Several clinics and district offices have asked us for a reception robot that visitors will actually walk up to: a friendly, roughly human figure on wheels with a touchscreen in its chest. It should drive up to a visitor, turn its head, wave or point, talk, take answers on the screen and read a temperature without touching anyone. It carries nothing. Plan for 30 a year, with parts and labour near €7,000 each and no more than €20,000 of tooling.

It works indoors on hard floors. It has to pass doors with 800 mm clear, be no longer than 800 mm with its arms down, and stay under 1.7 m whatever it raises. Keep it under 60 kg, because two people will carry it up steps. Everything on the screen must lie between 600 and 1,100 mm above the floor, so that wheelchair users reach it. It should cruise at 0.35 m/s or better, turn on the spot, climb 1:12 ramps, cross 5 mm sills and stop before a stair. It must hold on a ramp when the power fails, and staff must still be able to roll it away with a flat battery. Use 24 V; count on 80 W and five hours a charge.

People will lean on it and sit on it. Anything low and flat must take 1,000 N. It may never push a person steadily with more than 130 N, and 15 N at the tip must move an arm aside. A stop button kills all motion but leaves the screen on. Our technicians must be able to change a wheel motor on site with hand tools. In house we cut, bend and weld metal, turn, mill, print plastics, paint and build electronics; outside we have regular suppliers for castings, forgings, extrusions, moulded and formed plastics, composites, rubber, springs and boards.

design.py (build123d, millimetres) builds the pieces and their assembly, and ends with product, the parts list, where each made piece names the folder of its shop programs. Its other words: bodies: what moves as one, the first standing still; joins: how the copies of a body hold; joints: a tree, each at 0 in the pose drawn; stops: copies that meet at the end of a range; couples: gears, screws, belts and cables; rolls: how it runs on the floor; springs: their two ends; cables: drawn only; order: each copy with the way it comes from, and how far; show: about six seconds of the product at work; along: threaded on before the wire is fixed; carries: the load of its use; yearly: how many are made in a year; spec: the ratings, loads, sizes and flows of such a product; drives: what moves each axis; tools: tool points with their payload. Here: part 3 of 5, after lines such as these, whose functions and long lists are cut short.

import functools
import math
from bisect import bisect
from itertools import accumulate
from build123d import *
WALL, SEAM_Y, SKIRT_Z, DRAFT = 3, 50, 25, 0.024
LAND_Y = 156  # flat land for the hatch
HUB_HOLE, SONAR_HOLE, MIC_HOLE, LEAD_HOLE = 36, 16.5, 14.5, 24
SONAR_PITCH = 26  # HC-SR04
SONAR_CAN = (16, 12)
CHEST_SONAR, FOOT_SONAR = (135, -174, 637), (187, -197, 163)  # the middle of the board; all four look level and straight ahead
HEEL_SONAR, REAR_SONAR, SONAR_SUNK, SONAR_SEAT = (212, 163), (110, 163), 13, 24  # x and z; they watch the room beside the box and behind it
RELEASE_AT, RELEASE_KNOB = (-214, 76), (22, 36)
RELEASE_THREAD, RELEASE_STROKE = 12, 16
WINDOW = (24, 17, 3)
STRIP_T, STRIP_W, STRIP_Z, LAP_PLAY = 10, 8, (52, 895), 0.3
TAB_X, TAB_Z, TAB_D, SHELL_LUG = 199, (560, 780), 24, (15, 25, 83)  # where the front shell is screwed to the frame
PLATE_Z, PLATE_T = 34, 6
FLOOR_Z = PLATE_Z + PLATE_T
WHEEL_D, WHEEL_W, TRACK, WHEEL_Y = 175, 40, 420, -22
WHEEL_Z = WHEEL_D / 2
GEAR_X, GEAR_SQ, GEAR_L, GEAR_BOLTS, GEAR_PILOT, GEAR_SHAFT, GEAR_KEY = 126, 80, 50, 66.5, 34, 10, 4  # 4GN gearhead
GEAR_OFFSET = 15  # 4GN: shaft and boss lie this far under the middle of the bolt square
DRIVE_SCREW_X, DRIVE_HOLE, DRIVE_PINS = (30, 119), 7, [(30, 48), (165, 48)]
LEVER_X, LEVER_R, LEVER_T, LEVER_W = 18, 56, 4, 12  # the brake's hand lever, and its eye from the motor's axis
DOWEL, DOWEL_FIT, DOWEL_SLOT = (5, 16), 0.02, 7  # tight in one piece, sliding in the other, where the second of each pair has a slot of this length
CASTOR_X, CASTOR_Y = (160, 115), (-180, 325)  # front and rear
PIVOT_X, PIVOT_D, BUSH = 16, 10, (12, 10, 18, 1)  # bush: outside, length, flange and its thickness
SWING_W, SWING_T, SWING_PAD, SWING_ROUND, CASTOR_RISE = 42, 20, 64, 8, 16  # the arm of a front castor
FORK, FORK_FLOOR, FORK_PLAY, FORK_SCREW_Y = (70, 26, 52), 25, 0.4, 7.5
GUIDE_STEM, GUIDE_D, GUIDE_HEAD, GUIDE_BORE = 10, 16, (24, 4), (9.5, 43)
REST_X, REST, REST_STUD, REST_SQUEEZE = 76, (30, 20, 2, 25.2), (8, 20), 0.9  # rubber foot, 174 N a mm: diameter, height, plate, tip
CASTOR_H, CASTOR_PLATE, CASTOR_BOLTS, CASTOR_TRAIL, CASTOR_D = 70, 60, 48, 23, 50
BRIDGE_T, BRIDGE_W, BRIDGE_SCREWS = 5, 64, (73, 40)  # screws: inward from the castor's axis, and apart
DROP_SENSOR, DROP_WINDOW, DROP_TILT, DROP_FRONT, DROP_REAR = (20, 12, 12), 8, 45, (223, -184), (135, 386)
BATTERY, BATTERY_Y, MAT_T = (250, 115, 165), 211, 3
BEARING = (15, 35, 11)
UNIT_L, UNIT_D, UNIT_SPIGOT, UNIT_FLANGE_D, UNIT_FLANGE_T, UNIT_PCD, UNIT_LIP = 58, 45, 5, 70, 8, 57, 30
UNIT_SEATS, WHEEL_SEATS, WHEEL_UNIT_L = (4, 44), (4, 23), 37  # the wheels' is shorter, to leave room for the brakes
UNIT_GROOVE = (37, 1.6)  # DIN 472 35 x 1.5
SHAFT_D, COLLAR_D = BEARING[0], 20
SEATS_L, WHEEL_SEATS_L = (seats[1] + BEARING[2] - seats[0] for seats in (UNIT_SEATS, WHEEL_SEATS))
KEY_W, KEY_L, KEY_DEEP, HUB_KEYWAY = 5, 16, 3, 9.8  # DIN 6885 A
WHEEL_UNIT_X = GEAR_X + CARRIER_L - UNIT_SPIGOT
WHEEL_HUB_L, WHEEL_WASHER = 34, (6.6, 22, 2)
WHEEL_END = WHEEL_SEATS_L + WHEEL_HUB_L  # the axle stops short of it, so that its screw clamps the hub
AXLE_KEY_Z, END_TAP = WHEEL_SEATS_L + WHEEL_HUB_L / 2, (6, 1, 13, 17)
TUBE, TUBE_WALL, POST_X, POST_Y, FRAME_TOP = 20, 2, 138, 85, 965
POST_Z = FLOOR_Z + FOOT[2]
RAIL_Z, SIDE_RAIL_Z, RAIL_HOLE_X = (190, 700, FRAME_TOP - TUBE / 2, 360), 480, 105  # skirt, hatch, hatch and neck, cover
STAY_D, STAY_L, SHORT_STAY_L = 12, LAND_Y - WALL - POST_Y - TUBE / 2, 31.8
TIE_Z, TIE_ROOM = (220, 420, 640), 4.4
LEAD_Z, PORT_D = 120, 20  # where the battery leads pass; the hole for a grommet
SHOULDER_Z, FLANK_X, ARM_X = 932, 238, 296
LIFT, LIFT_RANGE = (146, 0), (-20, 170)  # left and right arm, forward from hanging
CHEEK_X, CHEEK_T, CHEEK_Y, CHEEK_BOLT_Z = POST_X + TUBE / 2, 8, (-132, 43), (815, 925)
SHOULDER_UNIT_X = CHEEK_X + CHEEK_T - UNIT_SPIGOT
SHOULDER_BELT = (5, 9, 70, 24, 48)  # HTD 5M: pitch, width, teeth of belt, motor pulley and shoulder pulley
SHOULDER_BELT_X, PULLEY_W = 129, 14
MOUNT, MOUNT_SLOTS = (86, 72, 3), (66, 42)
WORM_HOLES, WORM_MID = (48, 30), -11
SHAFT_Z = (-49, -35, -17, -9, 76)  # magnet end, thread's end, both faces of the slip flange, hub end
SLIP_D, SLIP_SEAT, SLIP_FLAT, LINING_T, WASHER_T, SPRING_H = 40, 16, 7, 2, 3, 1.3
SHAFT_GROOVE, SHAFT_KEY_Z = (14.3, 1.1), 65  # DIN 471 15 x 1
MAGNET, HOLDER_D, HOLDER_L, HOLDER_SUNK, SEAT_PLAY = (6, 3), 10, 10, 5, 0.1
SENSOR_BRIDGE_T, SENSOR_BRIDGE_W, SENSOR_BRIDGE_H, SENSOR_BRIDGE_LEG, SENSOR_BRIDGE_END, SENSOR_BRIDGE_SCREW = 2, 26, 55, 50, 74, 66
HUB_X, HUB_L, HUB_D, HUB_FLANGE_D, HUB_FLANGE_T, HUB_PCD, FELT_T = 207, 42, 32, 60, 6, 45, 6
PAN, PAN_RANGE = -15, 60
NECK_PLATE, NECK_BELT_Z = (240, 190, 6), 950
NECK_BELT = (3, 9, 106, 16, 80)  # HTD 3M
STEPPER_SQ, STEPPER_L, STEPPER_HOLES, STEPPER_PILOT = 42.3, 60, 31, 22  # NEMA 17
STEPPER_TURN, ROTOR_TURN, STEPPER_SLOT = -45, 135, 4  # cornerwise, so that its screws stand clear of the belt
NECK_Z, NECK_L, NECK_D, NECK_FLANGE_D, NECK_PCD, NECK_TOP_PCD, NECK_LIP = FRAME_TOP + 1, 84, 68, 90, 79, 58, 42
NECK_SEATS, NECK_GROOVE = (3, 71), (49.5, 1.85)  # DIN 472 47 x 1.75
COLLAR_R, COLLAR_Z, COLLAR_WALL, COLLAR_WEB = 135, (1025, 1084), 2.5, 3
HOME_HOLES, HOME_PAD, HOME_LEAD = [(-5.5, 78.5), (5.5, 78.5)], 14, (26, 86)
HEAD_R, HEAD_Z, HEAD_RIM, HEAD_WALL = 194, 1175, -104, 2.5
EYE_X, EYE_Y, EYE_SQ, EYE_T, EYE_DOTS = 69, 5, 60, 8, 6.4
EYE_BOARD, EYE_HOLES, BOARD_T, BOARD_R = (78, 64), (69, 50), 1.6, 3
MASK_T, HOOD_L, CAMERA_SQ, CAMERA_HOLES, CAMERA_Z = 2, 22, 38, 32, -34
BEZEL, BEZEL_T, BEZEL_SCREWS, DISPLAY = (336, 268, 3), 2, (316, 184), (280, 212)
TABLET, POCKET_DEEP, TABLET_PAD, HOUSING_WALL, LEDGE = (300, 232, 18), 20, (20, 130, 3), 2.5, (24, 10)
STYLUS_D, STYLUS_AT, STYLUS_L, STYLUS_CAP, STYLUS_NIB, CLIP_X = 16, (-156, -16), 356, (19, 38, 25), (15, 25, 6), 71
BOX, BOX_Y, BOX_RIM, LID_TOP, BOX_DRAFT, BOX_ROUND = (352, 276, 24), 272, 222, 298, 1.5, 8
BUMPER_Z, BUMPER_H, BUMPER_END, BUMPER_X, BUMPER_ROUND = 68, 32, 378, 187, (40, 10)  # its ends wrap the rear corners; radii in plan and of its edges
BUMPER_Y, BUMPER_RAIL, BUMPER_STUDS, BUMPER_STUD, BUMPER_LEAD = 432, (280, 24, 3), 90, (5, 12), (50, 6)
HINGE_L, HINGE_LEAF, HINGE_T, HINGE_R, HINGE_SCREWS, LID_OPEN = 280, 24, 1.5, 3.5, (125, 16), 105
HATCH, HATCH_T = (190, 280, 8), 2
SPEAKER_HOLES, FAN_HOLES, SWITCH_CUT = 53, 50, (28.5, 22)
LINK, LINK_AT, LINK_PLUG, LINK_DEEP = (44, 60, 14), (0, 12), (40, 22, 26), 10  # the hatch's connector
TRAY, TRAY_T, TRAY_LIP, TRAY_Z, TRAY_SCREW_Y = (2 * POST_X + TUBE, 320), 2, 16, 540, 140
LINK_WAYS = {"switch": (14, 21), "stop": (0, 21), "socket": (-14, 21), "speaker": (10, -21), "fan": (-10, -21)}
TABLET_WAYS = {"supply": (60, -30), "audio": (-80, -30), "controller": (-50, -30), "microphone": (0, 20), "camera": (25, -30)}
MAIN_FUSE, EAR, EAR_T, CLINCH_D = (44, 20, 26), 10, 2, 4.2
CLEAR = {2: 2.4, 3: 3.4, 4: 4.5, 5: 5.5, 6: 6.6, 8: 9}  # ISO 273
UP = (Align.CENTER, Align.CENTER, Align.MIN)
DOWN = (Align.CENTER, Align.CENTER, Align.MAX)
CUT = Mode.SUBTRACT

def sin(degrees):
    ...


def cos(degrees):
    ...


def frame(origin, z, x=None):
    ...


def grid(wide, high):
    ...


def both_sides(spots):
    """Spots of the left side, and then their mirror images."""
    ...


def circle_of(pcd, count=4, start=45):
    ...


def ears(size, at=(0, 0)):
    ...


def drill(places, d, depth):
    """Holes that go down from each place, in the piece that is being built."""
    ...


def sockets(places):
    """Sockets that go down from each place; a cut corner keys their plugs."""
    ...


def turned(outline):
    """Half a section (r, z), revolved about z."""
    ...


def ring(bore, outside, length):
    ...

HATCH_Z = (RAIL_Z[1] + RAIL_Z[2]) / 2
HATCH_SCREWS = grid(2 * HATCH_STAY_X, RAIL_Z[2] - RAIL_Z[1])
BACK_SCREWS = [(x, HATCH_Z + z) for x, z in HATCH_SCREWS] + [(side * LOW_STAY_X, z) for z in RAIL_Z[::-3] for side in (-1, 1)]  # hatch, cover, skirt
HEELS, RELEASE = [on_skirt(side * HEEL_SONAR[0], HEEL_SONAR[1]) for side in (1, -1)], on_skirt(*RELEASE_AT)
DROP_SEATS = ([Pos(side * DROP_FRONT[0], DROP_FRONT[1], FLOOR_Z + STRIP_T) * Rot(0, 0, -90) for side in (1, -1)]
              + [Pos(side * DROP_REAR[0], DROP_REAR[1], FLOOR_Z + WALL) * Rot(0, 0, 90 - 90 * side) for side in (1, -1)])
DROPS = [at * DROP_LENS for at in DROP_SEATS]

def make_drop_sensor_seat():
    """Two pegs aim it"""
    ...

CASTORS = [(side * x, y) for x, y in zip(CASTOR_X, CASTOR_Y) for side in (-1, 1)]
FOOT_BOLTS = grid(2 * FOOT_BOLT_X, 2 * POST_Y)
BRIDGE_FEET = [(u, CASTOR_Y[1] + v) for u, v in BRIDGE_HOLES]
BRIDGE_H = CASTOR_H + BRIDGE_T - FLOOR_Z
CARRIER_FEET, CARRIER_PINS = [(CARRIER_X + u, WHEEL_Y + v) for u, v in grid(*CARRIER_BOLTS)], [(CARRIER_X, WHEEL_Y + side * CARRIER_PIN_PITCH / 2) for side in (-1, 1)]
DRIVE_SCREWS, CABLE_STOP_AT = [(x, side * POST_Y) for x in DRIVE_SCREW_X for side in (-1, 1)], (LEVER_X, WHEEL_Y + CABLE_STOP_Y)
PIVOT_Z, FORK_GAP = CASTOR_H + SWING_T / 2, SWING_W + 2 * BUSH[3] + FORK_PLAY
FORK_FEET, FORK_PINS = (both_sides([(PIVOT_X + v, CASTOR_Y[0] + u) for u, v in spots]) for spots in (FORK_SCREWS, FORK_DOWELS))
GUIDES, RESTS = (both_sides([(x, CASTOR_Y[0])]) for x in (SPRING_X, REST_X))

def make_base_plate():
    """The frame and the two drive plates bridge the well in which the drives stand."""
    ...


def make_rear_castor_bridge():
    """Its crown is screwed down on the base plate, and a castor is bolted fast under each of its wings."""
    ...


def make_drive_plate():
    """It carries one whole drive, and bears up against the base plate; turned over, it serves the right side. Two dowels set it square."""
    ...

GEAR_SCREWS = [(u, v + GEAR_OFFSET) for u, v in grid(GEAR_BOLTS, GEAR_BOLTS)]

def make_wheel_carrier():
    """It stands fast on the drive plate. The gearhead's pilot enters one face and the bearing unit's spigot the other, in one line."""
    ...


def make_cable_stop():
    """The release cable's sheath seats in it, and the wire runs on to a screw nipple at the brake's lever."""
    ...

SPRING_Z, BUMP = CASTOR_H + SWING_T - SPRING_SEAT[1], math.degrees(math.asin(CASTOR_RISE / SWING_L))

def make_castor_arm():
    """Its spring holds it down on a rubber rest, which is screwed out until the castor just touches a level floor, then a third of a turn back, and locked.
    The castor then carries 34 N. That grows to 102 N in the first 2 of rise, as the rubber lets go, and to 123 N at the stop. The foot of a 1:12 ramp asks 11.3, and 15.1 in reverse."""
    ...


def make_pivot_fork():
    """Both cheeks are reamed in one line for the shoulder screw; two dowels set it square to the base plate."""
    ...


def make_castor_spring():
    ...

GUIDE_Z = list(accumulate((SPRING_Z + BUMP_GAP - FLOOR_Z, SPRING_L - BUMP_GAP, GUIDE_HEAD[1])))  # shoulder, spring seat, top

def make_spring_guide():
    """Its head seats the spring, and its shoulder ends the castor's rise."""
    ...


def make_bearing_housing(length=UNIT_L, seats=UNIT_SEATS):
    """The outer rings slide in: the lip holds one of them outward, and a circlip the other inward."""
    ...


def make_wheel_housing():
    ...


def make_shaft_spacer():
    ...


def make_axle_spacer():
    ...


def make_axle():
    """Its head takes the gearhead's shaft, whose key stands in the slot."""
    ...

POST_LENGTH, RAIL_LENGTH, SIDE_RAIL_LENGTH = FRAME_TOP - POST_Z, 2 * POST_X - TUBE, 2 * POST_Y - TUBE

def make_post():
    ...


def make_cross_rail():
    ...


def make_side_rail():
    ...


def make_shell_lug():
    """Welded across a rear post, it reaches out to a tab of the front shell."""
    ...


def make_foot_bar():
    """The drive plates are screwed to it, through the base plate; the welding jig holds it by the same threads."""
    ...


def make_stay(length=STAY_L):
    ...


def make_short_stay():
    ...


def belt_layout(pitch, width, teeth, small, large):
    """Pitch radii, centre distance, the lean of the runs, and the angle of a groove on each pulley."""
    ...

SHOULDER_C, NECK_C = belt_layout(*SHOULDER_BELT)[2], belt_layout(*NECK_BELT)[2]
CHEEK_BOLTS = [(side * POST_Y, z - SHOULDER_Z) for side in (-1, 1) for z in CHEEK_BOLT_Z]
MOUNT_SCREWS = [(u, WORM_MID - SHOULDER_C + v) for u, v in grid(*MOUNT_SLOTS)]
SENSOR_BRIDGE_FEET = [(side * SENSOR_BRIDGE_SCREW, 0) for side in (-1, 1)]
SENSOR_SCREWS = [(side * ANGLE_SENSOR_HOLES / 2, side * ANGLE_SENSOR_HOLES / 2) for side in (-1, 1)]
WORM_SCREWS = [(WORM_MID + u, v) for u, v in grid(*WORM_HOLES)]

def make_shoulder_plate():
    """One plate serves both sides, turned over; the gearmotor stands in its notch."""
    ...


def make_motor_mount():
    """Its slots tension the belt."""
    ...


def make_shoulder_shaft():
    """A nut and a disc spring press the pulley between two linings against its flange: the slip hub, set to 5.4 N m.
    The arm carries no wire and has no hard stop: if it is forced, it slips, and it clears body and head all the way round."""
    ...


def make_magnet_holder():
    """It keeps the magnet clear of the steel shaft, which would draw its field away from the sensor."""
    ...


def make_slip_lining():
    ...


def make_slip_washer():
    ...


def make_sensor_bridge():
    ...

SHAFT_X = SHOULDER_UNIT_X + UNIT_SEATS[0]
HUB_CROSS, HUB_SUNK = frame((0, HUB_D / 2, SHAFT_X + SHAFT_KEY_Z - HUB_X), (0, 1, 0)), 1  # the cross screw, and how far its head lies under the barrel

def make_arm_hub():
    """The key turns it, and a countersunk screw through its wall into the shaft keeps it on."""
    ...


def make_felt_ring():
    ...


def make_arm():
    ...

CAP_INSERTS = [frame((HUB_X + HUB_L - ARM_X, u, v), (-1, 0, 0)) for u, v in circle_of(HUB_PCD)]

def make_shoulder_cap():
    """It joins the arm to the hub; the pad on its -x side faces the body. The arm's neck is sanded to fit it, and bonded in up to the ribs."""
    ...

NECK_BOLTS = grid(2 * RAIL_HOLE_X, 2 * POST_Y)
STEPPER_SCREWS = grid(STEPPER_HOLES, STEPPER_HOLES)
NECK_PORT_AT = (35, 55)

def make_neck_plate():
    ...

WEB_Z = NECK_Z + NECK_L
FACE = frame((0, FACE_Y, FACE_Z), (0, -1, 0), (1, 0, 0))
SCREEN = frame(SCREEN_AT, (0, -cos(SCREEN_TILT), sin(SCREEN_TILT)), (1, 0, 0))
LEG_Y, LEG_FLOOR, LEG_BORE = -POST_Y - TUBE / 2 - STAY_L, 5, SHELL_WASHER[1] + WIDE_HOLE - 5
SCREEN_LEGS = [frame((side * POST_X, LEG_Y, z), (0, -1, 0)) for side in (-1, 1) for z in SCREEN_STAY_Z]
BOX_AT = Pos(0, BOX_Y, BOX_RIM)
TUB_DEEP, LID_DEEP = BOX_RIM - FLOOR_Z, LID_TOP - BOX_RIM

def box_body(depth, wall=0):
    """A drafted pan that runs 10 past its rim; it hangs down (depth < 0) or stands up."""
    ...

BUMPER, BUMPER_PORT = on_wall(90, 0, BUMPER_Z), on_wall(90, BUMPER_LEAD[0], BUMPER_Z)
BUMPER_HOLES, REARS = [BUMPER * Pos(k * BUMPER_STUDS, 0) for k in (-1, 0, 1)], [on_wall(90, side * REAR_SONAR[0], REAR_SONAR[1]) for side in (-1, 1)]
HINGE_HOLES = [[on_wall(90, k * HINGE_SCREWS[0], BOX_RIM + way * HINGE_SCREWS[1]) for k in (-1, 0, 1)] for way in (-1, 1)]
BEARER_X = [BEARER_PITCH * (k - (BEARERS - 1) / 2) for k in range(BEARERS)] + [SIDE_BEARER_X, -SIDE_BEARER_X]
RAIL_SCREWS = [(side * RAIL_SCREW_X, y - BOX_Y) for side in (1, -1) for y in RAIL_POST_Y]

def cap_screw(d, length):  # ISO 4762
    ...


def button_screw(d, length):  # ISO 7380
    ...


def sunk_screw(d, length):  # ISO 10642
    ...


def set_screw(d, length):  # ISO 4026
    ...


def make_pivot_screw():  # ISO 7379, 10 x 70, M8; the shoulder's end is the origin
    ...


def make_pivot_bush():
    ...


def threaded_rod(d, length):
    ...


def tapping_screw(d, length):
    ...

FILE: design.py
def hexagon(d, across_flats, height):
    with BuildPart() as p:
        with BuildSketch():
            RegularPolygon(across_flats / 2, 6, major_radius=False)
            Circle(d / 2, mode=CUT)
        extrude(amount=height)
    return p.part


def lock_nut(d):  # ISO 10511
    across_flats, height, top = {3: (5.5, 2.4, 4), 4: (7, 3.2, 5), 5: (8, 4.7, 6.2), 6: (10, 5.2, 7), 8: (13, 6.8, 9.2)}[d]
    with BuildPart() as p:
        add(hexagon(d, across_flats, height))
        add(turned([(d / 2, height), (0.47 * across_flats, height), (0.4 * across_flats, top), (d / 2, top)]))
    return p.part


def make_clinch_nut():
    return turned([(1.5, -0.9), (CLINCH_D / 2, -0.9), (CLINCH_D / 2, 0), (3.15, 0), (3.15, 1.5), (1.5, 1.5)])


def make_cable_tie():
    """Drawn shut round a post and the leads on its back."""
    with BuildPart() as p:
        with BuildSketch():
            with Locations((0, TIE_ROOM / 2)):
                RectangleRounded(TUBE + 2.6, TUBE + TIE_ROOM + 2.6, TUBE_WALL + 1.8)
                RectangleRounded(TUBE, TUBE + TIE_ROOM, TUBE_WALL + 0.5, mode=CUT)
        extrude(amount=2.4, both=True)
        with Locations((-TUBE / 2 - 3.2, 0, 0)):
            Box(5, 7, 7.6)
    return p.part


def insert(d, length):
    return turned([(d / 2, 0), (d / 2, -length), (d / 2 + 0.5, -length), (d / 2 + 0.5, 0)])


def pin(d, length, edge=0.5):
    return turned([(0, 0), (d / 2 - edge, 0), (d / 2, edge), (d / 2, length - edge), (d / 2 - edge, length), (0, length)])


def inner_ring(bore, outside, width):
    r, land = bore / 2, bore / 2 + 0.16 * (outside - bore)
    return turned([(r + 0.3, 0), (land, 0), (land, width), (r + 0.3, width), (r, width - 0.3), (r, 0.3)])


def outer_ring(bore, outside, width):
    """With its balls and seals."""
    seal, land, r = bore / 2 + 0.16 * (outside - bore) + 0.05, outside / 2 - 0.16 * (outside - bore), outside / 2
    return turned([(seal, 0.3), (land, 0.3), (land, 0), (r - 0.3, 0), (r, 0.3), (r, width - 0.3), (r - 0.3, width), (land, width), (land, width - 0.3), (seal, width - 0.3)])


def circlip(groove, t, width, lug, gap):
    """It grows from its groove's floor: outward on a shaft, and inward (width and lug negative) in a bore."""
    r = groove / 2
    with BuildPart() as p:
        with BuildSketch():
            with BuildSketch():
                Circle(max(r, r + lug))
                Circle(min(r, r + lug), mode=CUT)
                Rectangle(gap + 7, groove, align=(Align.CENTER, Align.MAX), mode=Mode.INTERSECT)
            with BuildSketch():
                Circle(max(r, r + width))
                Circle(min(r, r + width), mode=CUT)
            Rectangle(gap, groove, align=(Align.CENTER, Align.MAX), mode=CUT)
            with Locations(*[(side * (gap / 2 + 1.8), -math.sqrt((r + 0.55 * lug) ** 2 - (gap / 2 + 1.8) ** 2)) for side in (-1, 1)]):
                Circle(0.85, mode=CUT)
        extrude(amount=t)
    return p.part


def make_key():  # DIN 6885 A
    with BuildPart() as p:
        with BuildSketch():
            SlotOverall(KEY_L, KEY_W)
        extrude(amount=KEY_W)
        chamfer(p.edges().group_by(Axis.Z)[0] + p.edges().group_by(Axis.Z)[-1], 0.3)
    return p.part


def make_disc_spring():  # DIN 2093 C 31.5, as pressed from its free 1.85
    return turned([(14.5, 0), (15.75, 0), (15.75, 0.8), (9.4, SPRING_H), (8.15, SPRING_H), (8.15, SPRING_H - 0.8)])


def make_rest_stud():
    with BuildPart() as p:
        Cylinder(REST_STUD[0] / 2, REST_STUD[1], align=UP)
        chamfer(p.edges().group_by(Axis.Z)[-1], 0.1 * REST_STUD[0])
        Cylinder(REST[0] / 2 - 1, REST[2], align=DOWN)
    return p.part


def make_rubber_rest():
    d, height, plate, tip = REST
    with BuildPart() as p:
        Cone(tip / 2, d / 2, height, align=DOWN)
        fillet(p.edges().group_by(Axis.Z)[0], 0.06 * d)
        Cylinder(d / 2 - 1, plate, align=DOWN, mode=CUT)
    return p.part


def grommet(panel, lip=2.5):
    r = PORT_D / 2
    return turned([(7.5, 2), (r + 2.5, 2), (r + 2.5, 0), (r, 0), (r, -panel), (r + lip, -panel), (r + lip, -panel - 2), (7.5, -panel - 2)])


# ---------------------------------------------------------------- Bought drives
MOTOR_D, MOTOR_L, BRAKE_D, BRAKE_L, LEVER_BORE, GEAR_SHAFT_L, TYRE_T = 76, 44, 66, 28, 54, 32, 14
MOTOR_SOCKETS = [frame((0, GEAR_OFFSET + MOTOR_D / 2 + 10, -GEAR_L - z), (0, 1, 0), (1, 0, 0)) for z in (14, 32)]  # motor, brake
WORM_BOX, WORM_CAN, WORM_SHAFT, STEPPER_SHAFT = (58, 40, 33), (32, 57), (8, 25, 3), (5, 24, 2)  # shafts: diameter, length, axis to flat
BELT_LAND, BELT_BACK, TOOTH = {3: 0.381, 5: 0.572}, {3: 0.8, 5: 1.17}, [(0.12, 0.38), (0.24, 0.28), (0.31, 0)]  # HTD; the tooth in pitches
PULLEY_HUB, PULLEY_FLANGE, PULLEY_SCREW_Z = 8, 1.5, -10.5


def make_wheel_gearmotor():
    """Gearhead, motor and spring-applied brake."""
    with BuildPart() as p:
        with BuildSketch():
            with Locations((0, GEAR_OFFSET)):
                RectangleRounded(GEAR_SQ, GEAR_SQ, 6)
        extrude(amount=-GEAR_L)
        with Locations((0, GEAR_OFFSET, -GEAR_L)):
            Cylinder(MOTOR_D / 2, MOTOR_L, align=DOWN)
            Cylinder(BRAKE_D / 2, MOTOR_L + BRAKE_L, align=DOWN)
            with Locations((0, 0, -6)):
                Box(18, MOTOR_D / 2 + 10, 34, align=(Align.CENTER, Align.MIN, Align.MAX))
        with Locations((0, GEAR_OFFSET, LEVER_X - GEAR_X - LEVER_T / 2 - 0.1)):
            add(ring(LEVER_BORE - 0.2, BRAKE_D + 2, LEVER_T + 0.2), mode=CUT)
        add(sockets(MOTOR_SOCKETS), mode=CUT)
        Cylinder(GEAR_PILOT / 2 - 0.02, 3, align=UP)
        drill(GEAR_SCREWS, CLEAR[5], GEAR_L)
        drill([(0, 0, 3)], GEAR_SHAFT + 0.1, 23)
    return p.part


def make_brake_lever():
    """Turned back about the motor's axis, its cam lifts the brake and opens the brake's contact; the brake's springs return it."""
    with BuildPart() as p:
        with BuildSketch():
            Circle(BRAKE_D / 2)
            with Locations((0, LEVER_R / 2)):
                SlotCenterToCenter(LEVER_R, LEVER_W, rotation=90)
            Circle(LEVER_BORE / 2, mode=CUT)
        extrude(amount=LEVER_T / 2, both=True)
        drill([(0, LEVER_R, LEVER_T / 2)], 5, LEVER_T)
    return p.part


RELEASE_BARREL, RELEASE_STEM = (-14, 12), 6


def make_release_barrel():
    """Its flange lies on z = 0, and both sheaths end in its tail."""
    (tail, nose), r, bore = RELEASE_BARREL, RELEASE_THREAD / 2, RELEASE_STEM / 2 + 0.05
    return turned([(0, tail), (r, tail), (r, 0), (r + 3, 0), (r + 3, 2), (r, 2), (r, nose), (bore, nose), (bore, tail + 2), (0, tail + 2)])

def make_release_knob():
    (tail, nose), (d, top), r = RELEASE_BARREL, RELEASE_KNOB, RELEASE_STEM / 2
    with BuildPart() as p:
        add(turned([(0, tail + 2.5), (r, tail + 2.5), (r, nose), (5, nose), (5, top - 16), (d / 2, top - 12), (d / 2, top), (0, top)]))
        fillet(p.faces().sort_by(Axis.Z)[-1].edges(), 7)
    return p.part


def make_wheel_gearmotor_shaft():
    with BuildPart() as p:
        with Locations((0, 0, GEAR_SHAFT_L)):
            Cylinder(GEAR_SHAFT / 2, GEAR_SHAFT_L + 19.9, align=DOWN)
        with BuildSketch(Plane((0, 0, GEAR_SHAFT_L - 12), x_dir=(0, 0, 1), z_dir=(1, 0, 0))):
            SlotOverall(22, GEAR_KEY)
        extrude(amount=GEAR_SHAFT / 2 + 1.5)
    return p.part


def make_wheel_centre():
    """About the middle of the tyre; the hub's nose bears on the bearing's inner ring."""
    rim, w, nose = WHEEL_D / 2 - TYRE_T, WHEEL_W / 2, WHEEL_UNIT_X + WHEEL_SEATS[1] + BEARING[2] - TRACK / 2
    end = nose + WHEEL_HUB_L
    with BuildPart() as p:
        add(turned([(SHAFT_D / 2, nose), (10.5, nose), (10.5, nose + 4), (17, nose + 4), (17, -3), (rim - 4, -3), (rim - 4, -w), (rim, -w), (rim, w), (rim - 4, w), (rim - 4, 3),
                    (17, 3), (17, end), (SHAFT_D / 2, end)]))
        Box(HUB_KEYWAY, KEY_W, 2 * WHEEL_W, align=(Align.MIN, Align.CENTER, Align.CENTER), mode=CUT)
        drill([(*at, w) for at in circle_of(90, 5)], 32, WHEEL_W)
    return p.part


def make_tyre():
    with BuildPart() as p:
        Cylinder(WHEEL_D / 2, WHEEL_W)
        fillet(p.edges().filter_by(GeomType.CIRCLE), 8)
        Cylinder(WHEEL_D / 2 - TYRE_T, WHEEL_W, mode=CUT)
    return p.part


CASTOR_AXLE = (-CASTOR_TRAIL, 0, CASTOR_D / 2 - CASTOR_H)


def make_castor_plate():
    with BuildPart() as p:
        with BuildSketch():
            RectangleRounded(CASTOR_PLATE, CASTOR_PLATE, 5)
        extrude(amount=-2)
        drill(grid(CASTOR_BOLTS, CASTOR_BOLTS), 6.2, 2)
        add(turned([(0, -2), (14.4, -2), (18.4, -5.6), (4, -5.6), (4, -12.2), (5.8, -12.2), (3.6, -14), (0, -14)]))  # upper race and king pin
    return p.part


def make_castor_fork():
    with BuildPart() as p:
        with BuildSketch(Plane.YZ):
            with Locations((0, -10 - CASTOR_H)):
                RectangleRounded(29, 2 * CASTOR_H, 5)
                RectangleRounded(25, 2 * CASTOR_H - 4, 3, mode=CUT)
        extrude(amount=CASTOR_D, both=True)
        with BuildSketch(Plane.XZ):
            Polygon((20, -10), (-20, -10), (-31, -45), (-27, -52), (-19, -52), (20, -18), align=None)
        extrude(amount=CASTOR_D, both=True, mode=Mode.INTERSECT)
        add(turned([(0, -10), (20, -10), (18.4, -6), (0, -6)]))  # lower race
        drill([(0, 0, 0)], 8.2, 20)
        with Locations(frame(CASTOR_AXLE, (0, 1, 0))):
            Cylinder(3, 38.6)
    return p.part


def make_castor_wheel():
    with BuildPart() as p:
        with Locations(frame(CASTOR_AXLE, (0, 1, 0))):
            Cylinder(CASTOR_D / 2, 20)
            fillet(p.edges().filter_by(GeomType.CIRCLE), 3.2)
            Cylinder(7.4, 24.6)
            Cylinder(3.1, 30, mode=CUT)
    return p.part


def make_shoulder_gearmotor():
    with BuildPart() as p:
        with BuildSketch():
            with Locations((WORM_MID, 0)):
                RectangleRounded(*WORM_BOX[:2], 3)
        extrude(amount=-WORM_BOX[2])
        with Locations(frame((WORM_MID - WORM_BOX[0] / 2, 0, -WORM_BOX[2] / 2), (-1, 0, 0))):
            Cylinder(WORM_CAN[0] / 2, WORM_CAN[1], align=UP)
        Cylinder(6.5, 1, align=UP)
        drill([(0, 0, 1)], WORM_SHAFT[0] + 0.1, 21)
        drill(WORM_SCREWS, 4, 7)
    return p.part


def make_stepper():
    with BuildPart() as p:
        Box(STEPPER_SQ, STEPPER_SQ, STEPPER_L, align=DOWN)
        chamfer(p.edges().filter_by(Axis.Z), 4.5)
        Cylinder(STEPPER_PILOT / 2, 2, align=UP)
        with Locations((0, STEPPER_SQ / 2, 4.5 - STEPPER_L)):  # socket
            Box(16, 8, 9)
        drill([(0, 0, 2)], STEPPER_SHAFT[0] + 0.1, 22)
        drill(STEPPER_SCREWS, 3, 4.5)
    return p.part


def flatted_shaft(d, length, flat, flat_length):
    with BuildPart() as p:
        with Locations((0, 0, length)):
            Cylinder(d / 2, length + 19.9, align=DOWN)
        with Locations((flat, 0, length)):
            Box(d, d, flat_length, align=(Align.MIN, Align.CENTER, Align.MAX), mode=CUT)
    return p.part


def belt(pitch, width, teeth, small, large):
    """The small pulley's axis is the origin, and the large one lies along x."""
    r1, r2, centres, lean = belt_layout(pitch, width, teeth, small, large)[:4]
    run, top, wrap = centres * math.cos(lean), math.pi / 2 - lean, r2 * (math.pi - 2 * lean)

    def spot(s, out):
        if s <= run:
            x, r, angle, on = 0, r1, top, s
        elif s <= run + wrap:
            x, r, angle, on = centres, r2, top - (s - run) / r2, 0
        elif s <= 2 * run + wrap:
            x, r, angle, on = centres, r2, -top, s - run - wrap
        else:
            x, r, angle, on = 0, r1, -top - (s - 2 * run - wrap) / r1, 0
        return x + (r + out) * math.cos(angle) + on * math.sin(angle), (r + out) * math.sin(angle) - on * math.cos(angle)

    tooth = [(-u, depth) for u, depth in TOOTH[::-1]] + TOOTH
    back = [spot(s, BELT_BACK[pitch]) for s in (0, run, run + wrap / 2, run + wrap, 2 * run + wrap, run + (wrap + teeth * pitch) / 2)]
    with BuildPart() as p:
        with BuildSketch():
            with BuildLine():
                Line(*back[:2])
                ThreePointArc(*back[1:4])
                Line(*back[3:5])
                ThreePointArc(*back[4:], back[0])
            make_face()
            Polygon(*[spot((k + 0.5 + u) * pitch, -BELT_LAND[pitch] - depth * pitch) for k in range(teeth) for u, depth in tooth][::-1], align=None, mode=CUT)
        extrude(amount=width / 2, both=True, dir=(0, 0, 1))
    return p.part


def pulley(pitch, teeth, bore, groove_at, hub=0, screw=0, flange=0):
    """About the middle of its teeth; the hub lies below, with its set screw along x. Only the small pulleys have flanges, so that the belts slide onto the large ones."""
    r = teeth * pitch / (2 * math.pi)
    groove = [(-u - 0.03, depth * 1.1) for u, depth in TOOTH[::-1]] + [(u + 0.03, depth * 1.1) for u, depth in TOOTH]
    polar = [(r - BELT_LAND[pitch] - 0.02 - depth * pitch, groove_at + 360 * (k + u) / teeth) for k in range(teeth) for u, depth in groove]
    with BuildPart() as p:
        with BuildSketch():
            Polygon(*[(reach * cos(angle), reach * sin(angle)) for reach, angle in polar], align=None)
        extrude(amount=PULLEY_W / 2 - flange, both=True)
        if flange:
            with Locations(*[(0, 0, side * (PULLEY_W - flange) / 2) for side in (-1, 1)]):
                Cylinder(r + 2.5, flange)
        if hub:
            with Locations((0, 0, -PULLEY_W / 2)):
                Cylinder(hub / 2, PULLEY_HUB, align=DOWN)
            drill([frame((hub / 2, 0, PULLEY_SCREW_Z), (1, 0, 0))], screw, hub / 2)
        Cylinder(bore / 2, 50, mode=CUT)
    return p.part


# ---------------------------------------------------------------- Bought electrics
SONAR_PLUG, EYE_PLUGS, TERMINALS = (0, -7, -8), [(-12, 24), (12, 24)], [(side * 100, -42) for side in (1, -1)]
THERMOMETER_L, TERMINAL, BOOT_H = 23.5, (14, 6), 11
# The controller's plugs
PLUGS = {"left shoulder": (-76, 44), "left angle": (-58, 44), "neck": (-40, 44), "home": (-20, 44), "eyes": (18, 44), "charger": (38, 44),
         "right angle": (58, 44), "right shoulder": (76, 44),
         "second coil": (-16, 34), "left brake": (10, 34), "right brake": (36, 34), "left drop": (-70, -30), "right drop": (72, -32),
         "left heel": (-107, 34), "left rear": (-107, 14), "left rear drop": (-107, -6), "right heel": (107, 34), "right rear": (107, 14), "right rear drop": (107, -6), "bumper": (107, -24),
         "left wheel": (-70, -44), "stop": (-52, -44), "coil": (-36, -44), "motor rail": (-16, -44), "supply": (16, -44), "right wheel": (70, -44),
         "left chest": (-87, 22), "left foot": (-87, 2), "thermometer": (-87, -18), "right chest": (87, 22), "right foot": (87, 2), "tablet": (87, -18)}


def eared_box(size, ways):
    with BuildPart() as p:
        with BuildSketch():
            RectangleRounded(size[0], size[1], 2)
        extrude(amount=size[2])
        with BuildSketch():
            SlotOverall(size[0] + 2 * EAR, EAR)
        extrude(amount=EAR_T)
        drill([(*at, EAR_T) for at in ears(size)], CLEAR[3], EAR_T)
        add(sockets([(*at, size[2]) for at in ways.values()]), mode=CUT)
    return p.part


def make_drop_sensor():
    with BuildPart() as p:
        add(eared_box(DROP_SENSOR, {"lead": (0, 0)}))
        drill([frame((0, 0, 0), (0, 0, -1))], DROP_WINDOW - 1, 1.5)  # its lenses
    return p.part


def make_bumper_rail():
    with BuildPart() as p:
        Box(*BUMPER_RAIL, align=UP)
        with GridLocations(BUMPER_STUDS, 0, 3, 1):
            add(threaded_rod(*BUMPER_STUD))
    return p.part


def make_bumper():
    """Soft rubber round a chain of closed contacts, which opens after 3 of travel; it gives 15 more behind, and 8 at its ends."""
    with BuildPart() as p:
        with BuildSketch(Plane.XY.offset(BUMPER_Z - BOX_RIM)):
            RectangleRounded(2 * BUMPER_X, 2 * (BUMPER_Y - BOX_Y), BUMPER_ROUND[0])
        extrude(amount=BUMPER_H / 2, both=True)
        fillet(p.edges().filter_by(Plane.XY), BUMPER_ROUND[1])
        with BuildSketch(Plane.YZ):  # round ends
            with Locations((BUMPER_END - BOX_Y, BUMPER_Z - BOX_RIM)):
                SlotOverall(BOX[1], BUMPER_H + 2, align=(Align.MIN, Align.CENTER))
        extrude(amount=BOX[0], both=True, mode=Mode.INTERSECT)
        add(box_body(-TUB_DEEP, -PAINT_T), mode=CUT)
        with Locations(BUMPER):
            Box(*BUMPER_RAIL, align=UP, mode=CUT)
    return p.part


def make_hatch_socket():
    with BuildPart() as p:
        add(eared_box(LINK, LINK_WAYS))
        with Locations((0, 0, LINK[2])):
            Box(LINK_PLUG[0] + 0.2, LINK_PLUG[1] + 0.2, LINK_DEEP, align=DOWN, mode=CUT)
        with Locations((LINK_PLUG[0] / 4, LINK_PLUG[1] / 2, LINK[2])):  # key
            Box(2, 3, LINK_DEEP, align=DOWN)
    return p.part


def make_hatch_plug():
    with BuildPart() as p:
        Box(*LINK_PLUG, align=UP)
        with Locations((LINK_PLUG[0] / 4, LINK_PLUG[1] / 2, 0)):
            Box(2.4, 3.4, LINK_DEEP + 1, align=UP, mode=CUT)
    return p.part


def make_terminal_boot():
    """Pushed over a battery post, with the lead through its top."""
    r, h = TERMINAL[0] / 2, TERMINAL[1]
    return turned([(r - 0.2, 0), (r + 2, 0), (r + 2, BOOT_H - 3), (r - 2, BOOT_H), (2.1, BOOT_H), (2.1, h), (r - 0.2, h)])


def make_battery():
    with BuildPart() as p:
        with BuildSketch():
            RectangleRounded(BATTERY[0], BATTERY[1], 6)
        extrude(amount=BATTERY[2])
        with Locations((0, 0, BATTERY[2])):
            Box(90, 30, 12, align=DOWN, mode=CUT)  # grip
        with Locations(*[(*at, BATTERY[2]) for at in TERMINALS]):
            Cylinder(TERMINAL[0] / 2, TERMINAL[1], align=UP)
    return p.part


def make_tablet():
    with BuildPart() as p:
        with BuildSketch():
            RectangleRounded(TABLET[0], TABLET[1], 6)
        extrude(amount=-TABLET[2])
        Box(DISPLAY[0] + 4, DISPLAY[1] + 4, 2, align=DOWN, mode=CUT)
        add(sockets([frame((*at, -TABLET[2]), (0, 0, -1), (1, 0, 0)) for at in TABLET_WAYS.values()]), mode=CUT)
    return p.part


def make_display():
    with BuildPart() as p:
        Box(DISPLAY[0] + 4, DISPLAY[1] + 4, 2, align=DOWN)
    return p.part


def make_sonar():  # HC-SR04
    with BuildPart() as p:
        Box(45, 20, BOARD_T, align=DOWN)
        with GridLocations(SONAR_PITCH, 0, 2, 1):
            Cylinder(SONAR_CAN[0] / 2, SONAR_CAN[1], align=UP)
        drill([(side * SONAR_PITCH / 2, 0, SONAR_CAN[1]) for side in (-1, 1)], 13, 1)
        with Locations(SONAR_PLUG):
            Box(12, 5, -SONAR_PLUG[2] - BOARD_T, align=UP)
    return p.part


def make_thermometer():
    with BuildPart() as p:
        Box(34, 22, BOARD_T, align=DOWN)
        with BuildSketch():
            RectangleRounded(*WINDOW)
        extrude(amount=THERMOMETER_L)
        drill([(0, 0, THERMOMETER_L)], 8, 1.5)
        with Locations(SONAR_PLUG):
            Box(12, 5, -SONAR_PLUG[2] - BOARD_T, align=UP)
    return p.part


def make_microphone():
    return turned([(0, -14), (MIC_HOLE / 2 - 0.15, -14), (MIC_HOLE / 2 - 0.15, 0.6), (11, 0.6), (11, 2.5), (8, 5), (0, 6)])


def make_camera():
    with BuildPart() as p:
        Box(CAMERA_SQ, CAMERA_SQ, BOARD_T, align=DOWN)
        add(turned([(0, 0), (7, 0), (7, 16), (5.5, 16), (3, 14.5), (0, 15)]))  # M12 lens
        Box(10, 5, 6, align=DOWN)
        drill(grid(CAMERA_HOLES, CAMERA_HOLES), CLEAR[2], BOARD_T)
    return p.part


def make_eye_dots():
    """The dots that are lit: a ring round a dark pupil."""
    spots = [(7.5 * (u - 3.5), 7.5 * (v - 3.5)) for u in range(8) for v in range(8)]
    with BuildPart() as p:
        Box(EYE_SQ - 2, EYE_SQ - 2, 2, align=UP)
        with Locations(*[at for at in spots if 13 < math.hypot(*at) < 28]):
            Cylinder(EYE_DOTS / 2, EYE_T, align=UP)
    return p.part


def make_eye_matrix():
    with BuildPart() as p:
        Box(EYE_SQ, EYE_SQ, EYE_T, align=UP)
        add(make_eye_dots(), mode=CUT)
    return p.part


def make_angle_sensor():
    """It stands on two tapped spacers, its chip toward the magnet."""
    with BuildPart() as p:
        with Locations((0, 0, 2)):
            Box(23, 23, BOARD_T, align=UP)
            Box(5, 4, 3.1, align=UP)
        with Locations(*SENSOR_SCREWS):
            Cylinder(2.75, 2, align=UP)
        drill([(*at, 4) for at in SENSOR_SCREWS], 3, 4)
    return p.part


def make_home_switch():
    """About its two holes; it senses upward."""
    with BuildPart() as p:
        with Locations((0, 15, 0)):
            Box(17, 20, 17, align=UP)
        Box(17, 12, 5, align=UP)
        drill([(x, 0, 5) for x, _ in HOME_HOLES], 3.2, 5)
    return p.part


def make_stop_button():
    with BuildPart() as p:
        add(turned([(0, -13), (11, -13), (11, 0), (14.75, 0), (14.75, 10), (13.75, 11), (9.15, 11), (9.15, 5), (0, 5)]))
    return p.part


def make_stop_contacts():
    with BuildPart() as p:
        with Locations((0, 0, -13)):
            Box(29.5, 29.5, 6, align=DOWN)
            with GridLocations(10, 0, 2, 1):
                Box(9.7, 38, 34, align=DOWN)
    return p.part


def make_stop_head():
    with BuildPart() as p:
        add(turned([(0, 10.2), (9, 10.2), (9, 20), (20, 20), (20, 39), (0, 39)]))
        fillet(p.faces().sort_by(Axis.Z)[-1].edges(), 9.5)
    return p.part


def make_main_switch():
    with BuildPart() as p:
        Box(31, 25, 2.2, align=UP)
        Box(SWITCH_CUT[0] - 0.3, SWITCH_CUT[1] - 0.3, 17, align=DOWN)
        with BuildSketch(Plane.XZ):  # snap wedges
            Polygon((14, -HATCH_T), (14.8, -HATCH_T - 0.4), (14, -11), align=None)
            mirror(about=Plane.YZ)
        extrude(amount=5, both=True)
        with Locations((0, 0, -5.6)):
            Box(26.2, 20.3, 10, align=UP, mode=CUT)
        with Locations(frame((0, 0, 1.1), (0, 1, 0))):
            Cylinder(0.65, 21.2, mode=CUT)
        with Locations((5, 0, -17)), GridLocations(10, 11, 2, 2):
            Box(0.8, 6.3, 9, align=DOWN)
    return p.part


def make_rocker():
    """About its pivot."""
    with BuildPart() as p:
        with BuildSketch(Plane.XZ):
            Polygon((0, 1.4), (-12.4, 3.2), (-12.6, -2), (12.6, -2), (12.4, 3.2), align=None)
        extrude(amount=10, both=True)
        Cylinder(0.6, 21.1, rotation=(90, 0, 0))
    return p.part


def make_charge_socket():  # GX16, with female contacts sunk in the insulator
    with BuildPart() as p:
        add(turned([(0, -7.5), (8, -7.5), (8, -2.5), (9.5, -2.5), (9.5, 0), (8, 0), (8, 11.5), (6.6, 11.5), (6.6, 4), (5.8, 4), (5.8, 10.5), (0, 10.5)]))
        with PolarLocations(3.8, 3):
            Cylinder(1, 12, align=DOWN)
        drill([(*at, 10.5) for at in circle_of(7.6, 3, 0)], 2.1, 8)
    return p.part


def make_speaker():
    """Its flange's front lies at z = 0."""
    with BuildPart() as p:
        with BuildSketch():
            RectangleRounded(66, 66, 8)
        extrude(amount=-3)
        add(turned([(0, -36), (22.5, -36), (22.5, -22), (16, -22), (30, -3), (0, -3)]))
        add(turned([(0, 0), (28, 0), (10, -12), (0, -9)]), mode=CUT)
        drill(grid(SPEAKER_HOLES, SPEAKER_HOLES), 3.6, 3)
    return p.part


def make_fan():
    with BuildPart() as p:
        with BuildSketch():
            RectangleRounded(60, 60, 4)
        extrude(amount=-15)
        drill([(0, 0, 0)], 57, 15)
        drill(grid(FAN_HOLES, FAN_HOLES), 4.3, 15)
        add(turned([(0, 0), (14.5, 0), (14.5, -2.4), (4, -2.4), (4, -12), (0, -12)]))
        with PolarLocations(21.5, 3):
            Box(15, 3, 2.4, align=DOWN)
    return p.part


def make_fan_guard():
    with BuildPart() as p:
        with BuildSketch():
            for radius in (28, 21, 14, 7):
                Circle(radius + 0.8)
                Circle(radius - 0.8, mode=CUT)
            with PolarLocations(21, 4, 45):
                Rectangle(28, 1.6)
            with GridLocations(FAN_HOLES, FAN_HOLES, 2, 2):
                Circle(3.6)
                Circle(2, mode=CUT)
        extrude(amount=-1.5)
    return p.part


def make_fan_rotor():
    with BuildPart() as p:
        with Locations((0, 0, -8.6)), PolarLocations(20, 7):
            Box(14, 0.9, 13, rotation=(45, 0, 0))
        add(turned([(4.1, -2.6), (14.5, -2.6), (14.5, -14.5), (0, -14.5), (0, -12.1), (4.1, -12.1)]))
    return p.part


HINGE_OUT, PAINT_T = HINGE_R + 0.3, 0.2  # from the leaf's back to the pin; room for paint under the leaves
HINGE = frame((0, BOX[1] / 2 + (HINGE_OUT + PAINT_T) / cos(BOX_DRAFT), 0), (0, 1, 0), (-1, 0, 0))


def hinge_leaf(way):
    """The tub's leaf (-1), with the pin and the stop lug, or the lid's (1)"""
    knuckle, along = HINGE_L / 5, Rot(0, 90, 0)
    own, other = ([Pos(k * knuckle, 0, 0) * along for k in ks] for ks in ((range(-1, 2, 2), range(-2, 3, 2))[::way]))
    with BuildPart() as p:
        with Locations(Rot(-way * BOX_DRAFT, 0, 0) * Pos(0, way * HINGE_LEAF / 2, -HINGE_OUT)):
            Box(HINGE_L, HINGE_LEAF, HINGE_T, align=UP)
        with Locations(*other):
            Cylinder(HINGE_R + 1, knuckle + 0.3, mode=CUT)
        with Locations(*own):
            Cylinder(HINGE_R, knuckle - 0.1)
        with Locations(along):
            Cylinder(1.5 + 0.05 * (way > 0), HINGE_L - 0.1, mode=CUT if way > 0 else Mode.ADD)
        if way < 0:
            with Locations(Rot(LID_OPEN - BOX_DRAFT, 0, 0) * Pos(0, 6, HINGE_T - HINGE_OUT)):
                Box(knuckle - 4, 12, 3, align=UP)
        drill([HINGE.inverse() * hole * Pos(0, 0, 2) for hole in HINGE_HOLES[way > 0]], CLEAR[4], 3)
    return p.part


# ---------------------------------------------------------------- Places: left before right
def placed(piece, *levels):
    """A copy at every place of the first level, times every place of the next, and so on."""
    places = [Location()]
    for level in levels:
        places = [a * (b if isinstance(b, Location) else Pos(*b)) for a in places for b in (level if isinstance(level, list) else [level])]
    return [at * piece for at in places]


def lifted(spots, z):
    return [(*at, z) for at in spots]


def up(z):
    return Pos(0, 0, z)


OVER, RADIAL = Rot(180, 0, 0), frame((0, 0, 0), (1, 0, 0))
SIDES = [Rot(0, 0, turn) * frame((0, 0, 0), (1, 0, 0), (0, 1, 0)) for turn in (0, 180)]  # z points outward, y up
WHEELS, SHOULDERS = [Pos(0, WHEEL_Y, WHEEL_Z) * side for side in SIDES], [up(SHOULDER_Z) * side for side in SIDES]
UNITS = [at * up(WHEEL_UNIT_X) for at in WHEELS] + [at * up(SHOULDER_UNIT_X) for at in SHOULDERS]
RINGS = [at * up(z) for k, at in enumerate(UNITS) for z in (WHEEL_SEATS if k < 2 else UNIT_SEATS)]
LEVERS, CABLE_STOPS = [at * Pos(0, GEAR_OFFSET, LEVER_X) for at in WHEELS], [Pos(*at, PLATE_Z) for at in both_sides([CABLE_STOP_AT])]
SWINGS = [Pos(side * PIVOT_X, CASTOR_Y[0], PIVOT_Z) * Rot(0, 0, 90 - 90 * side) for side in (1, -1)]
PIVOTS = [frame(at.position, (0, -1, 0), (1, 0, 0)) for at in SWINGS]
DRIVE_Z, REST_Z = PLATE_Z - PLATE_T, FLOOR_Z + REST[1] - REST_SQUEEZE
AXLES = [at * up(UNIT_SEATS[0]) for at in UNITS[:2]]
SHAFTS = [at * up(UNIT_SEATS[0]) * Rot(0, 0, turn) for at, turn in zip(UNITS[2:], (90 - LIFT[0], 90 + LIFT[1]))]
HUBS = [at * up(HUB_X - SHAFT_X) for at in SHAFTS]
HUB_SCREWS = [hub * HUB_CROSS * up(-HUB_SUNK) for hub in HUBS]
CHEEKS = [SHOULDERS[0] * up(CHEEK_X), SHOULDERS[1] * up(CHEEK_X + CHEEK_T) * Rot(0, 180, 0)]
HOLDERS = [at * up(SHAFT_Z[0] + HOLDER_SUNK) * OVER for at in SHAFTS]
WORMS = [at * frame((0, -SHOULDER_C, CHEEK_X), (0, 0, -1), (0, 1, 0)) for at in SHOULDERS]
SHOULDER_BELTS = [at * up(CHEEK_X - SHOULDER_BELT_X) for at in WORMS]
SENSOR_BRIDGES = [at * up(CHEEK_X) * OVER for at in SHOULDERS]
SLIP_Z = [SHAFT_Z[2] - stack for stack in accumulate((LINING_T, PULLEY_W, LINING_T, WASHER_T, SPRING_H))]  # under each layer of the slip hub
ARMS = [Pos(side * ARM_X, 0, SHOULDER_Z) * Rot(-lift, 0, 0) for side, lift in zip((1, -1), LIFT)]
CAPS = [ARMS[0], ARMS[1] * Rot(0, 0, 180)]
CASTOR_PLACES = [Pos(*at, CASTOR_H) * Rot(0, 0, -90) for at in CASTORS]
POSTS = grid(2 * POST_X, 2 * POST_Y)
RAILS = [(POST_Y, z) for z in RAIL_Z] + [(-POST_Y, z) for z in RAIL_Z[:3:2]]
BACKWARD = frame((0, 0, 0), (0, 1, 0), (-1, 0, 0))  # z points back, y up
FORWARD = frame((0, 0, 0), (0, -1, 0), (1, 0, 0))
BACK_STAYS = [Pos(x, POST_Y + TUBE / 2, z) * BACKWARD for x, z in BACK_SCREWS]
BOTH_FLANKS = [Rot(0, 0, turn) * Pos(0, STRIP_T / 2, 0) * FORWARD for turn in (0, 180)]
SHELL_TABS = [Pos(side * TAB_X, SEAM_Y + STRIP_T, z) * BACKWARD for side in (1, -1) for z in TAB_Z]
SHELL_LUGS = [Pos(0, POST_Y - (TUBE + SHELL_LUG[0]) / 2, z) * side * up(POST_X - TUBE / 2) for side in SIDES for z in TAB_Z]
NECK, NECK_TOP = up(NECK_Z), FRAME_TOP + NECK_PLATE[2]
SPINDLE, HEAD = NECK * up(NECK_SEATS[0]) * Rot(0, 0, PAN), up(HEAD_Z) * Rot(0, 0, PAN)
STEPPER_AXIS, NECK_BELT_AT = (frame((NECK_C, 0, z), (0, 0, -1), (-1, 0, 0)) for z in (NECK_TOP, NECK_BELT_Z))
STEPPER, STEPPER_PULLEY = STEPPER_AXIS * Rot(0, 0, STEPPER_TURN), NECK_BELT_AT * Rot(0, 0, ROTOR_TURN)
NECK_PULLEY = NECK_BELT_AT * Pos(NECK_C, 0, 0) * Rot(0, 0, -PAN)
HOME, VISAGE = Pos(0, HOME_HOLES[0][1], WEB_Z + COLLAR_WEB + HOME_PAD), HEAD * FACE
TRAY_AT, HATCH_AT = Pos(0, -POST_Y - TUBE / 2, TRAY_Z) * BACKWARD, Pos(0, LAND_Y, HATCH_Z) * BACKWARD
MAT_AT, BATTERY_AT, STRAP_AT = (Pos(0, BATTERY_Y, z) for z in accumulate((FLOOR_Z + WALL, MAT_T, BATTERY[2])))
LINK_PLACE = HATCH_AT * Pos(*LINK_AT, 0) * Rot(0, 180, 0)
# Under the screws of the front shell's tabs, the screen housing, the cover, the skirt and the hatch
WASHERS = ([at * up(SHELL_LUG[0]) for at in SHELL_TABS] + [at * up(LEG_FLOOR) for at in SCREEN_LEGS] + [at * up(SHORT_STAY_L + WALL + 0.15) for at in BACK_STAYS[4:]]
           + [HATCH_AT * Pos(*at, HATCH_T) for at in HATCH_SCREWS])
SONARS = [Pos(side * x, y, z) * FORWARD for x, y, z in (CHEST_SONAR, FOOT_SONAR) for side in (1, -1)]
SONARS += [at * up(-SONAR_SUNK) for at in HEELS + [BOX_AT * rear for rear in REARS]]
THERMOMETER = Pos(0, *CHEST_SONAR[1:]) * FORWARD
STYLUS = SCREEN * Pos(-STYLUS_L / 2, *STYLUS_AT) * RADIAL
STYLUS_END = STYLUS_L - STYLUS_NIB[1]
BEARER_PLACES = [BOX_AT * Pos(x, 0, 0) * SIDES[0] for x in BEARER_X]
RAIL_POSTS = [BOX_AT * Pos(*at, LID_DEEP) * Rot(0, 0, 0 if at[0] > 0 else 180) for at in RAIL_SCREWS]
SHOULDER_GROOVES, NECK_GROOVES = belt_layout(*SHOULDER_BELT)[4:], belt_layout(*NECK_BELT)[4:]

if __name__ == "__main__":
    assembly = Compound(children=[
        *placed(make_base_plate(), up(PLATE_Z)),  # Base plate
        *placed(make_wheel_housing(), UNITS[:2]),  # Wheel housing
        *placed(make_bearing_housing(), UNITS[2:]),  # Bearing housing
        *placed(outer_ring(*BEARING), RINGS),  # Outer ring
        *placed(inner_ring(*BEARING), RINGS),  # Inner ring
        *placed(make_axle_spacer(), AXLES, up(BEARING[2])),  # Axle spacer
        *placed(make_shaft_spacer(), SHAFTS, up(BEARING[2])),  # Shaft spacer
        *placed(circlip(UNIT_GROOVE[0], 1.5, -3.4, -5.4, 6.8), UNITS, up(UNIT_SEATS[0] - 1.5)),  # Bore circlip
        *placed(cap_screw(5, 16), UNITS, lifted(circle_of(UNIT_PCD), UNIT_SPIGOT + UNIT_FLANGE_T)),  # Housing screw
        *placed(make_key(), [at * up(AXLE_KEY_Z) for at in AXLES] + [at * up(SHAFT_KEY_Z) for at in SHAFTS], Rot(0, 90, 0), up(SHAFT_D / 2 - KEY_DEEP)),  # Key
        *placed(make_wheel_carrier(), WHEELS, up(GEAR_X)),  # Wheel carrier
        *placed(make_drive_plate(), [up(DRIVE_Z), up(PLATE_Z) * Rot(0, 180, 0)]),  # Drive plate
        *placed(pin(*DOWEL), lifted(both_sides(CARRIER_PINS + DRIVE_PINS), DRIVE_Z)),  # Carrier dowel
        *placed(cap_screw(5, 16), lifted(both_sides(CARRIER_FEET + [CABLE_STOP_AT]), DRIVE_Z), OVER),  # Carrier screw
        *placed(cap_screw(6, 20), lifted(both_sides(DRIVE_SCREWS), DRIVE_Z), OVER),  # Drive screw
        *placed(make_cable_stop(), CABLE_STOPS),  # Cable stop
        *placed(make_brake_lever(), LEVERS),  # Brake lever
        *placed(make_wheel_gearmotor(), WHEELS, up(GEAR_X)),  # Wheel gearmotor
        *placed(make_wheel_gearmotor_shaft(), WHEELS, up(GEAR_X)),  # Wheel gearmotor shaft
        *placed(cap_screw(5, 60), WHEELS, lifted(GEAR_SCREWS, GEAR_X - GEAR_L), OVER),  # Gearmotor screw
        *placed(make_axle(), AXLES),  # Axle
        *placed(make_wheel_centre(), WHEELS, up(TRACK / 2)),  # Wheel centre
        *placed(make_tyre(), WHEELS, up(TRACK / 2)),  # Tyre

        *placed(ring(*WHEEL_WASHER), AXLES, up(WHEEL_END)),  # Wheel washer
        *placed(button_screw(6, 12), AXLES, up(WHEEL_END + WHEEL_WASHER[2])),  # Wheel screw
        *placed(make_castor_arm(), SWINGS),  # Castor arm
        *placed(make_pivot_bush(), PIVOTS, [up(0), OVER], up(SWING_W / 2)),  # Pivot bush
        *placed(make_pivot_fork(), SWINGS, up(FLOOR_Z - PIVOT_Z), Rot(0, 0, 90)),  # Pivot fork
        *placed(make_pivot_screw(), PIVOTS, up(-FORK[0] / 2)),  # Pivot screw
        *placed(lock_nut(8), PIVOTS, up(-FORK[0] / 2), OVER),  # Pivot nut
        *placed(pin(*DOWEL), lifted(FORK_PINS, PLATE_Z)),  # Fork dowel
        *placed(cap_screw(5, 16), lifted(FORK_FEET, PLATE_Z), OVER),  # Fork screw
        *placed(make_rest_stud(), lifted(RESTS, REST_Z)),  # Rest stud
        *placed(make_rubber_rest(), lifted(RESTS, REST_Z)),  # Rubber rest
        *placed(hexagon(REST_STUD[0], 13, 6.8), lifted(RESTS, CASTOR_H), OVER),  # Rest nut
        *placed(make_castor_spring(), lifted(GUIDES, SPRING_Z)),  # Castor spring
        *placed(make_spring_guide(), lifted(GUIDES, FLOOR_Z)),  # Spring guide
        *placed(cap_screw(5, 60), lifted(GUIDES, FLOOR_Z + GUIDE_Z[2] - GUIDE_BORE[1])),  # Guide screw
        *placed(make_rear_castor_bridge(), (0, CASTOR_Y[1], FLOOR_Z + BRIDGE_H), OVER),  # Rear castor bridge
        *placed(make_castor_plate(), CASTOR_PLACES),  # Castor plate
        *placed(make_castor_fork(), CASTOR_PLACES),  # Castor fork
        *placed(make_castor_wheel(), CASTOR_PLACES),  # Castor wheel
        *placed(cap_screw(6, 16), CASTOR_PLACES, lifted(grid(CASTOR_BOLTS, CASTOR_BOLTS), -2), OVER),  # Castor bolt
        *placed(lock_nut(6), CASTOR_PLACES[2:], lifted(grid(CASTOR_BOLTS, CASTOR_BOLTS), BRIDGE_T)),  # Castor nut
        *placed(button_screw(5, 12), lifted(BRIDGE_FEET, FLOOR_Z + BRIDGE_T)),  # Bridge screw
        *placed(make_drop_sensor_seat(), DROP_SEATS),  # Drop sensor seat
        *placed(make_drop_sensor(), DROPS),  # Drop sensor
        *placed(tapping_screw(2.9, 9.5), DROPS, lifted(ears(DROP_SENSOR), EAR_T)),  # Drop sensor screw
        *placed(make_foot_bar(), [(0, side * POST_Y, FLOOR_Z) for side in (-1, 1)]),  # Foot bar
        *placed(make_post(), lifted(POSTS, POST_Z)),  # Post
        *placed(make_cross_rail(), [(-RAIL_LENGTH / 2, y, z) for y, z in RAILS], SIDES[0]),  # Cross rail
        *placed(make_side_rail(), [(side * POST_X, -SIDE_RAIL_LENGTH / 2, SIDE_RAIL_Z) for side in (-1, 1)], BACKWARD),  # Side rail
        *placed(make_stay(), BACK_STAYS[:4] + [leg * up(-STAY_L) for leg in SCREEN_LEGS]),  # Stay
        *placed(make_short_stay(), BACK_STAYS[4:]),  # Short stay
        *placed(make_shell_lug(), SHELL_LUGS),  # Shell lug
        *placed(cap_screw(8, 25), lifted(FOOT_BOLTS, PLATE_Z), OVER),  # Foot bolt
        *placed(lock_nut(8), lifted(FOOT_BOLTS, POST_Z)),  # Foot nut
        *placed(make_cable_tie(), [(side * POST_X, POST_Y, z) for side in (1, -1) for z in TIE_Z]),  # Cable tie
        *placed(make_shoulder_plate(), CHEEKS),  # Shoulder plate
        *placed(cap_screw(6, 40), SHOULDERS, lifted(CHEEK_BOLTS, CHEEK_X + CHEEK_T)),  # Shoulder bolt
        *placed(lock_nut(6), SHOULDERS, lifted(CHEEK_BOLTS, CHEEK_X - TUBE), OVER),  # Shoulder nut
        *placed(make_shoulder_shaft(), SHAFTS),  # Shoulder shaft
        *placed(circlip(SHAFT_GROOVE[0], 1, 2.2, 3.6, 3.3), SHAFTS, up(SEATS_L)),  # Shaft circlip
        *placed(make_slip_lining(), SHAFTS, [up(SLIP_Z[0]), up(SLIP_Z[2])]),  # Slip lining
        *placed(pulley(SHOULDER_BELT[0], SHOULDER_BELT[4], SLIP_SEAT, SHOULDER_GROOVES[1]), SHOULDER_BELTS, (SHOULDER_C, 0, 0)),  # Shoulder pulley
        *placed(make_slip_washer(), SHAFTS, up(SLIP_Z[3])),  # Slip washer
        *placed(make_disc_spring(), SHAFTS, up(SLIP_Z[3]), OVER),  # Disc spring
        *placed(hexagon(SLIP_SEAT, 24, 8), SHAFTS, up(SLIP_Z[4]), OVER),  # Slip nut
        *placed(make_magnet_holder(), HOLDERS),  # Magnet holder
        *placed(pin(*MAGNET, 0.2), HOLDERS, up(HOLDER_L - MAGNET[1])),  # Magnet
        *placed(make_motor_mount(), WORMS),  # Motor mount
        *placed(cap_screw(4, 10), SHOULDERS, lifted(MOUNT_SCREWS, CHEEK_X - MOUNT[2]), OVER),  # Mount screw
        *placed(make_shoulder_gearmotor(), WORMS),  # Shoulder gearmotor
        *placed(flatted_shaft(*WORM_SHAFT, 20), WORMS),  # Shoulder gearmotor shaft
        *placed(cap_screw(4, 8), WORMS, lifted(WORM_SCREWS, MOUNT[2])),  # Worm screw
        *placed(pulley(SHOULDER_BELT[0], SHOULDER_BELT[3], WORM_SHAFT[0], SHOULDER_GROOVES[0], 22, 4, PULLEY_FLANGE), SHOULDER_BELTS),  # Worm pulley
        *placed(set_screw(4, 8), SHOULDER_BELTS, up(PULLEY_SCREW_Z), RADIAL, up(WORM_SHAFT[2] + 8)),  # Worm pulley screw
        *placed(belt(*SHOULDER_BELT), SHOULDER_BELTS),  # Shoulder belt
        *placed(make_sensor_bridge(), SENSOR_BRIDGES),  # Sensor bridge
        *placed(cap_screw(4, 8), SENSOR_BRIDGES, lifted(SENSOR_BRIDGE_FEET, SENSOR_BRIDGE_T)),  # Sensor bridge screw
        *placed(make_angle_sensor(), SENSOR_BRIDGES, up(SENSOR_BRIDGE_H - SENSOR_BRIDGE_T), Rot(180, 0, 90)),  # Angle sensor
        *placed(button_screw(3, 6), SENSOR_BRIDGES, lifted(SENSOR_SCREWS, SENSOR_BRIDGE_H)),  # Angle sensor screw
        *placed(make_arm_hub(), HUBS),  # Arm hub
        *placed(sunk_screw(5, 20), HUB_SCREWS),  # Hub cross screw
        *placed(sunk_screw(5, 16), HUBS, lifted(circle_of(HUB_PCD), HUB_L - HUB_FLANGE_T), OVER),  # Hub screw
        *placed(make_felt_ring(), HUBS, up(HUB_L - HUB_FLANGE_T - FELT_T)),  # Felt ring
        *placed(make_shoulder_cap(), CAPS),  # Shoulder cap
        *placed(insert(5, 10), CAPS, CAP_INSERTS),  # Cap insert
        *placed(make_arm(), ARMS),  # Arm
        *placed(make_neck_plate(), up(FRAME_TOP)),  # Neck plate
        *placed(grommet(NECK_PLATE[2], 0.8), (*NECK_PORT_AT, NECK_TOP)),  # Neck grommet
        *placed(cap_screw(6, 35), lifted(NECK_BOLTS, NECK_TOP)),  # Neck bolt
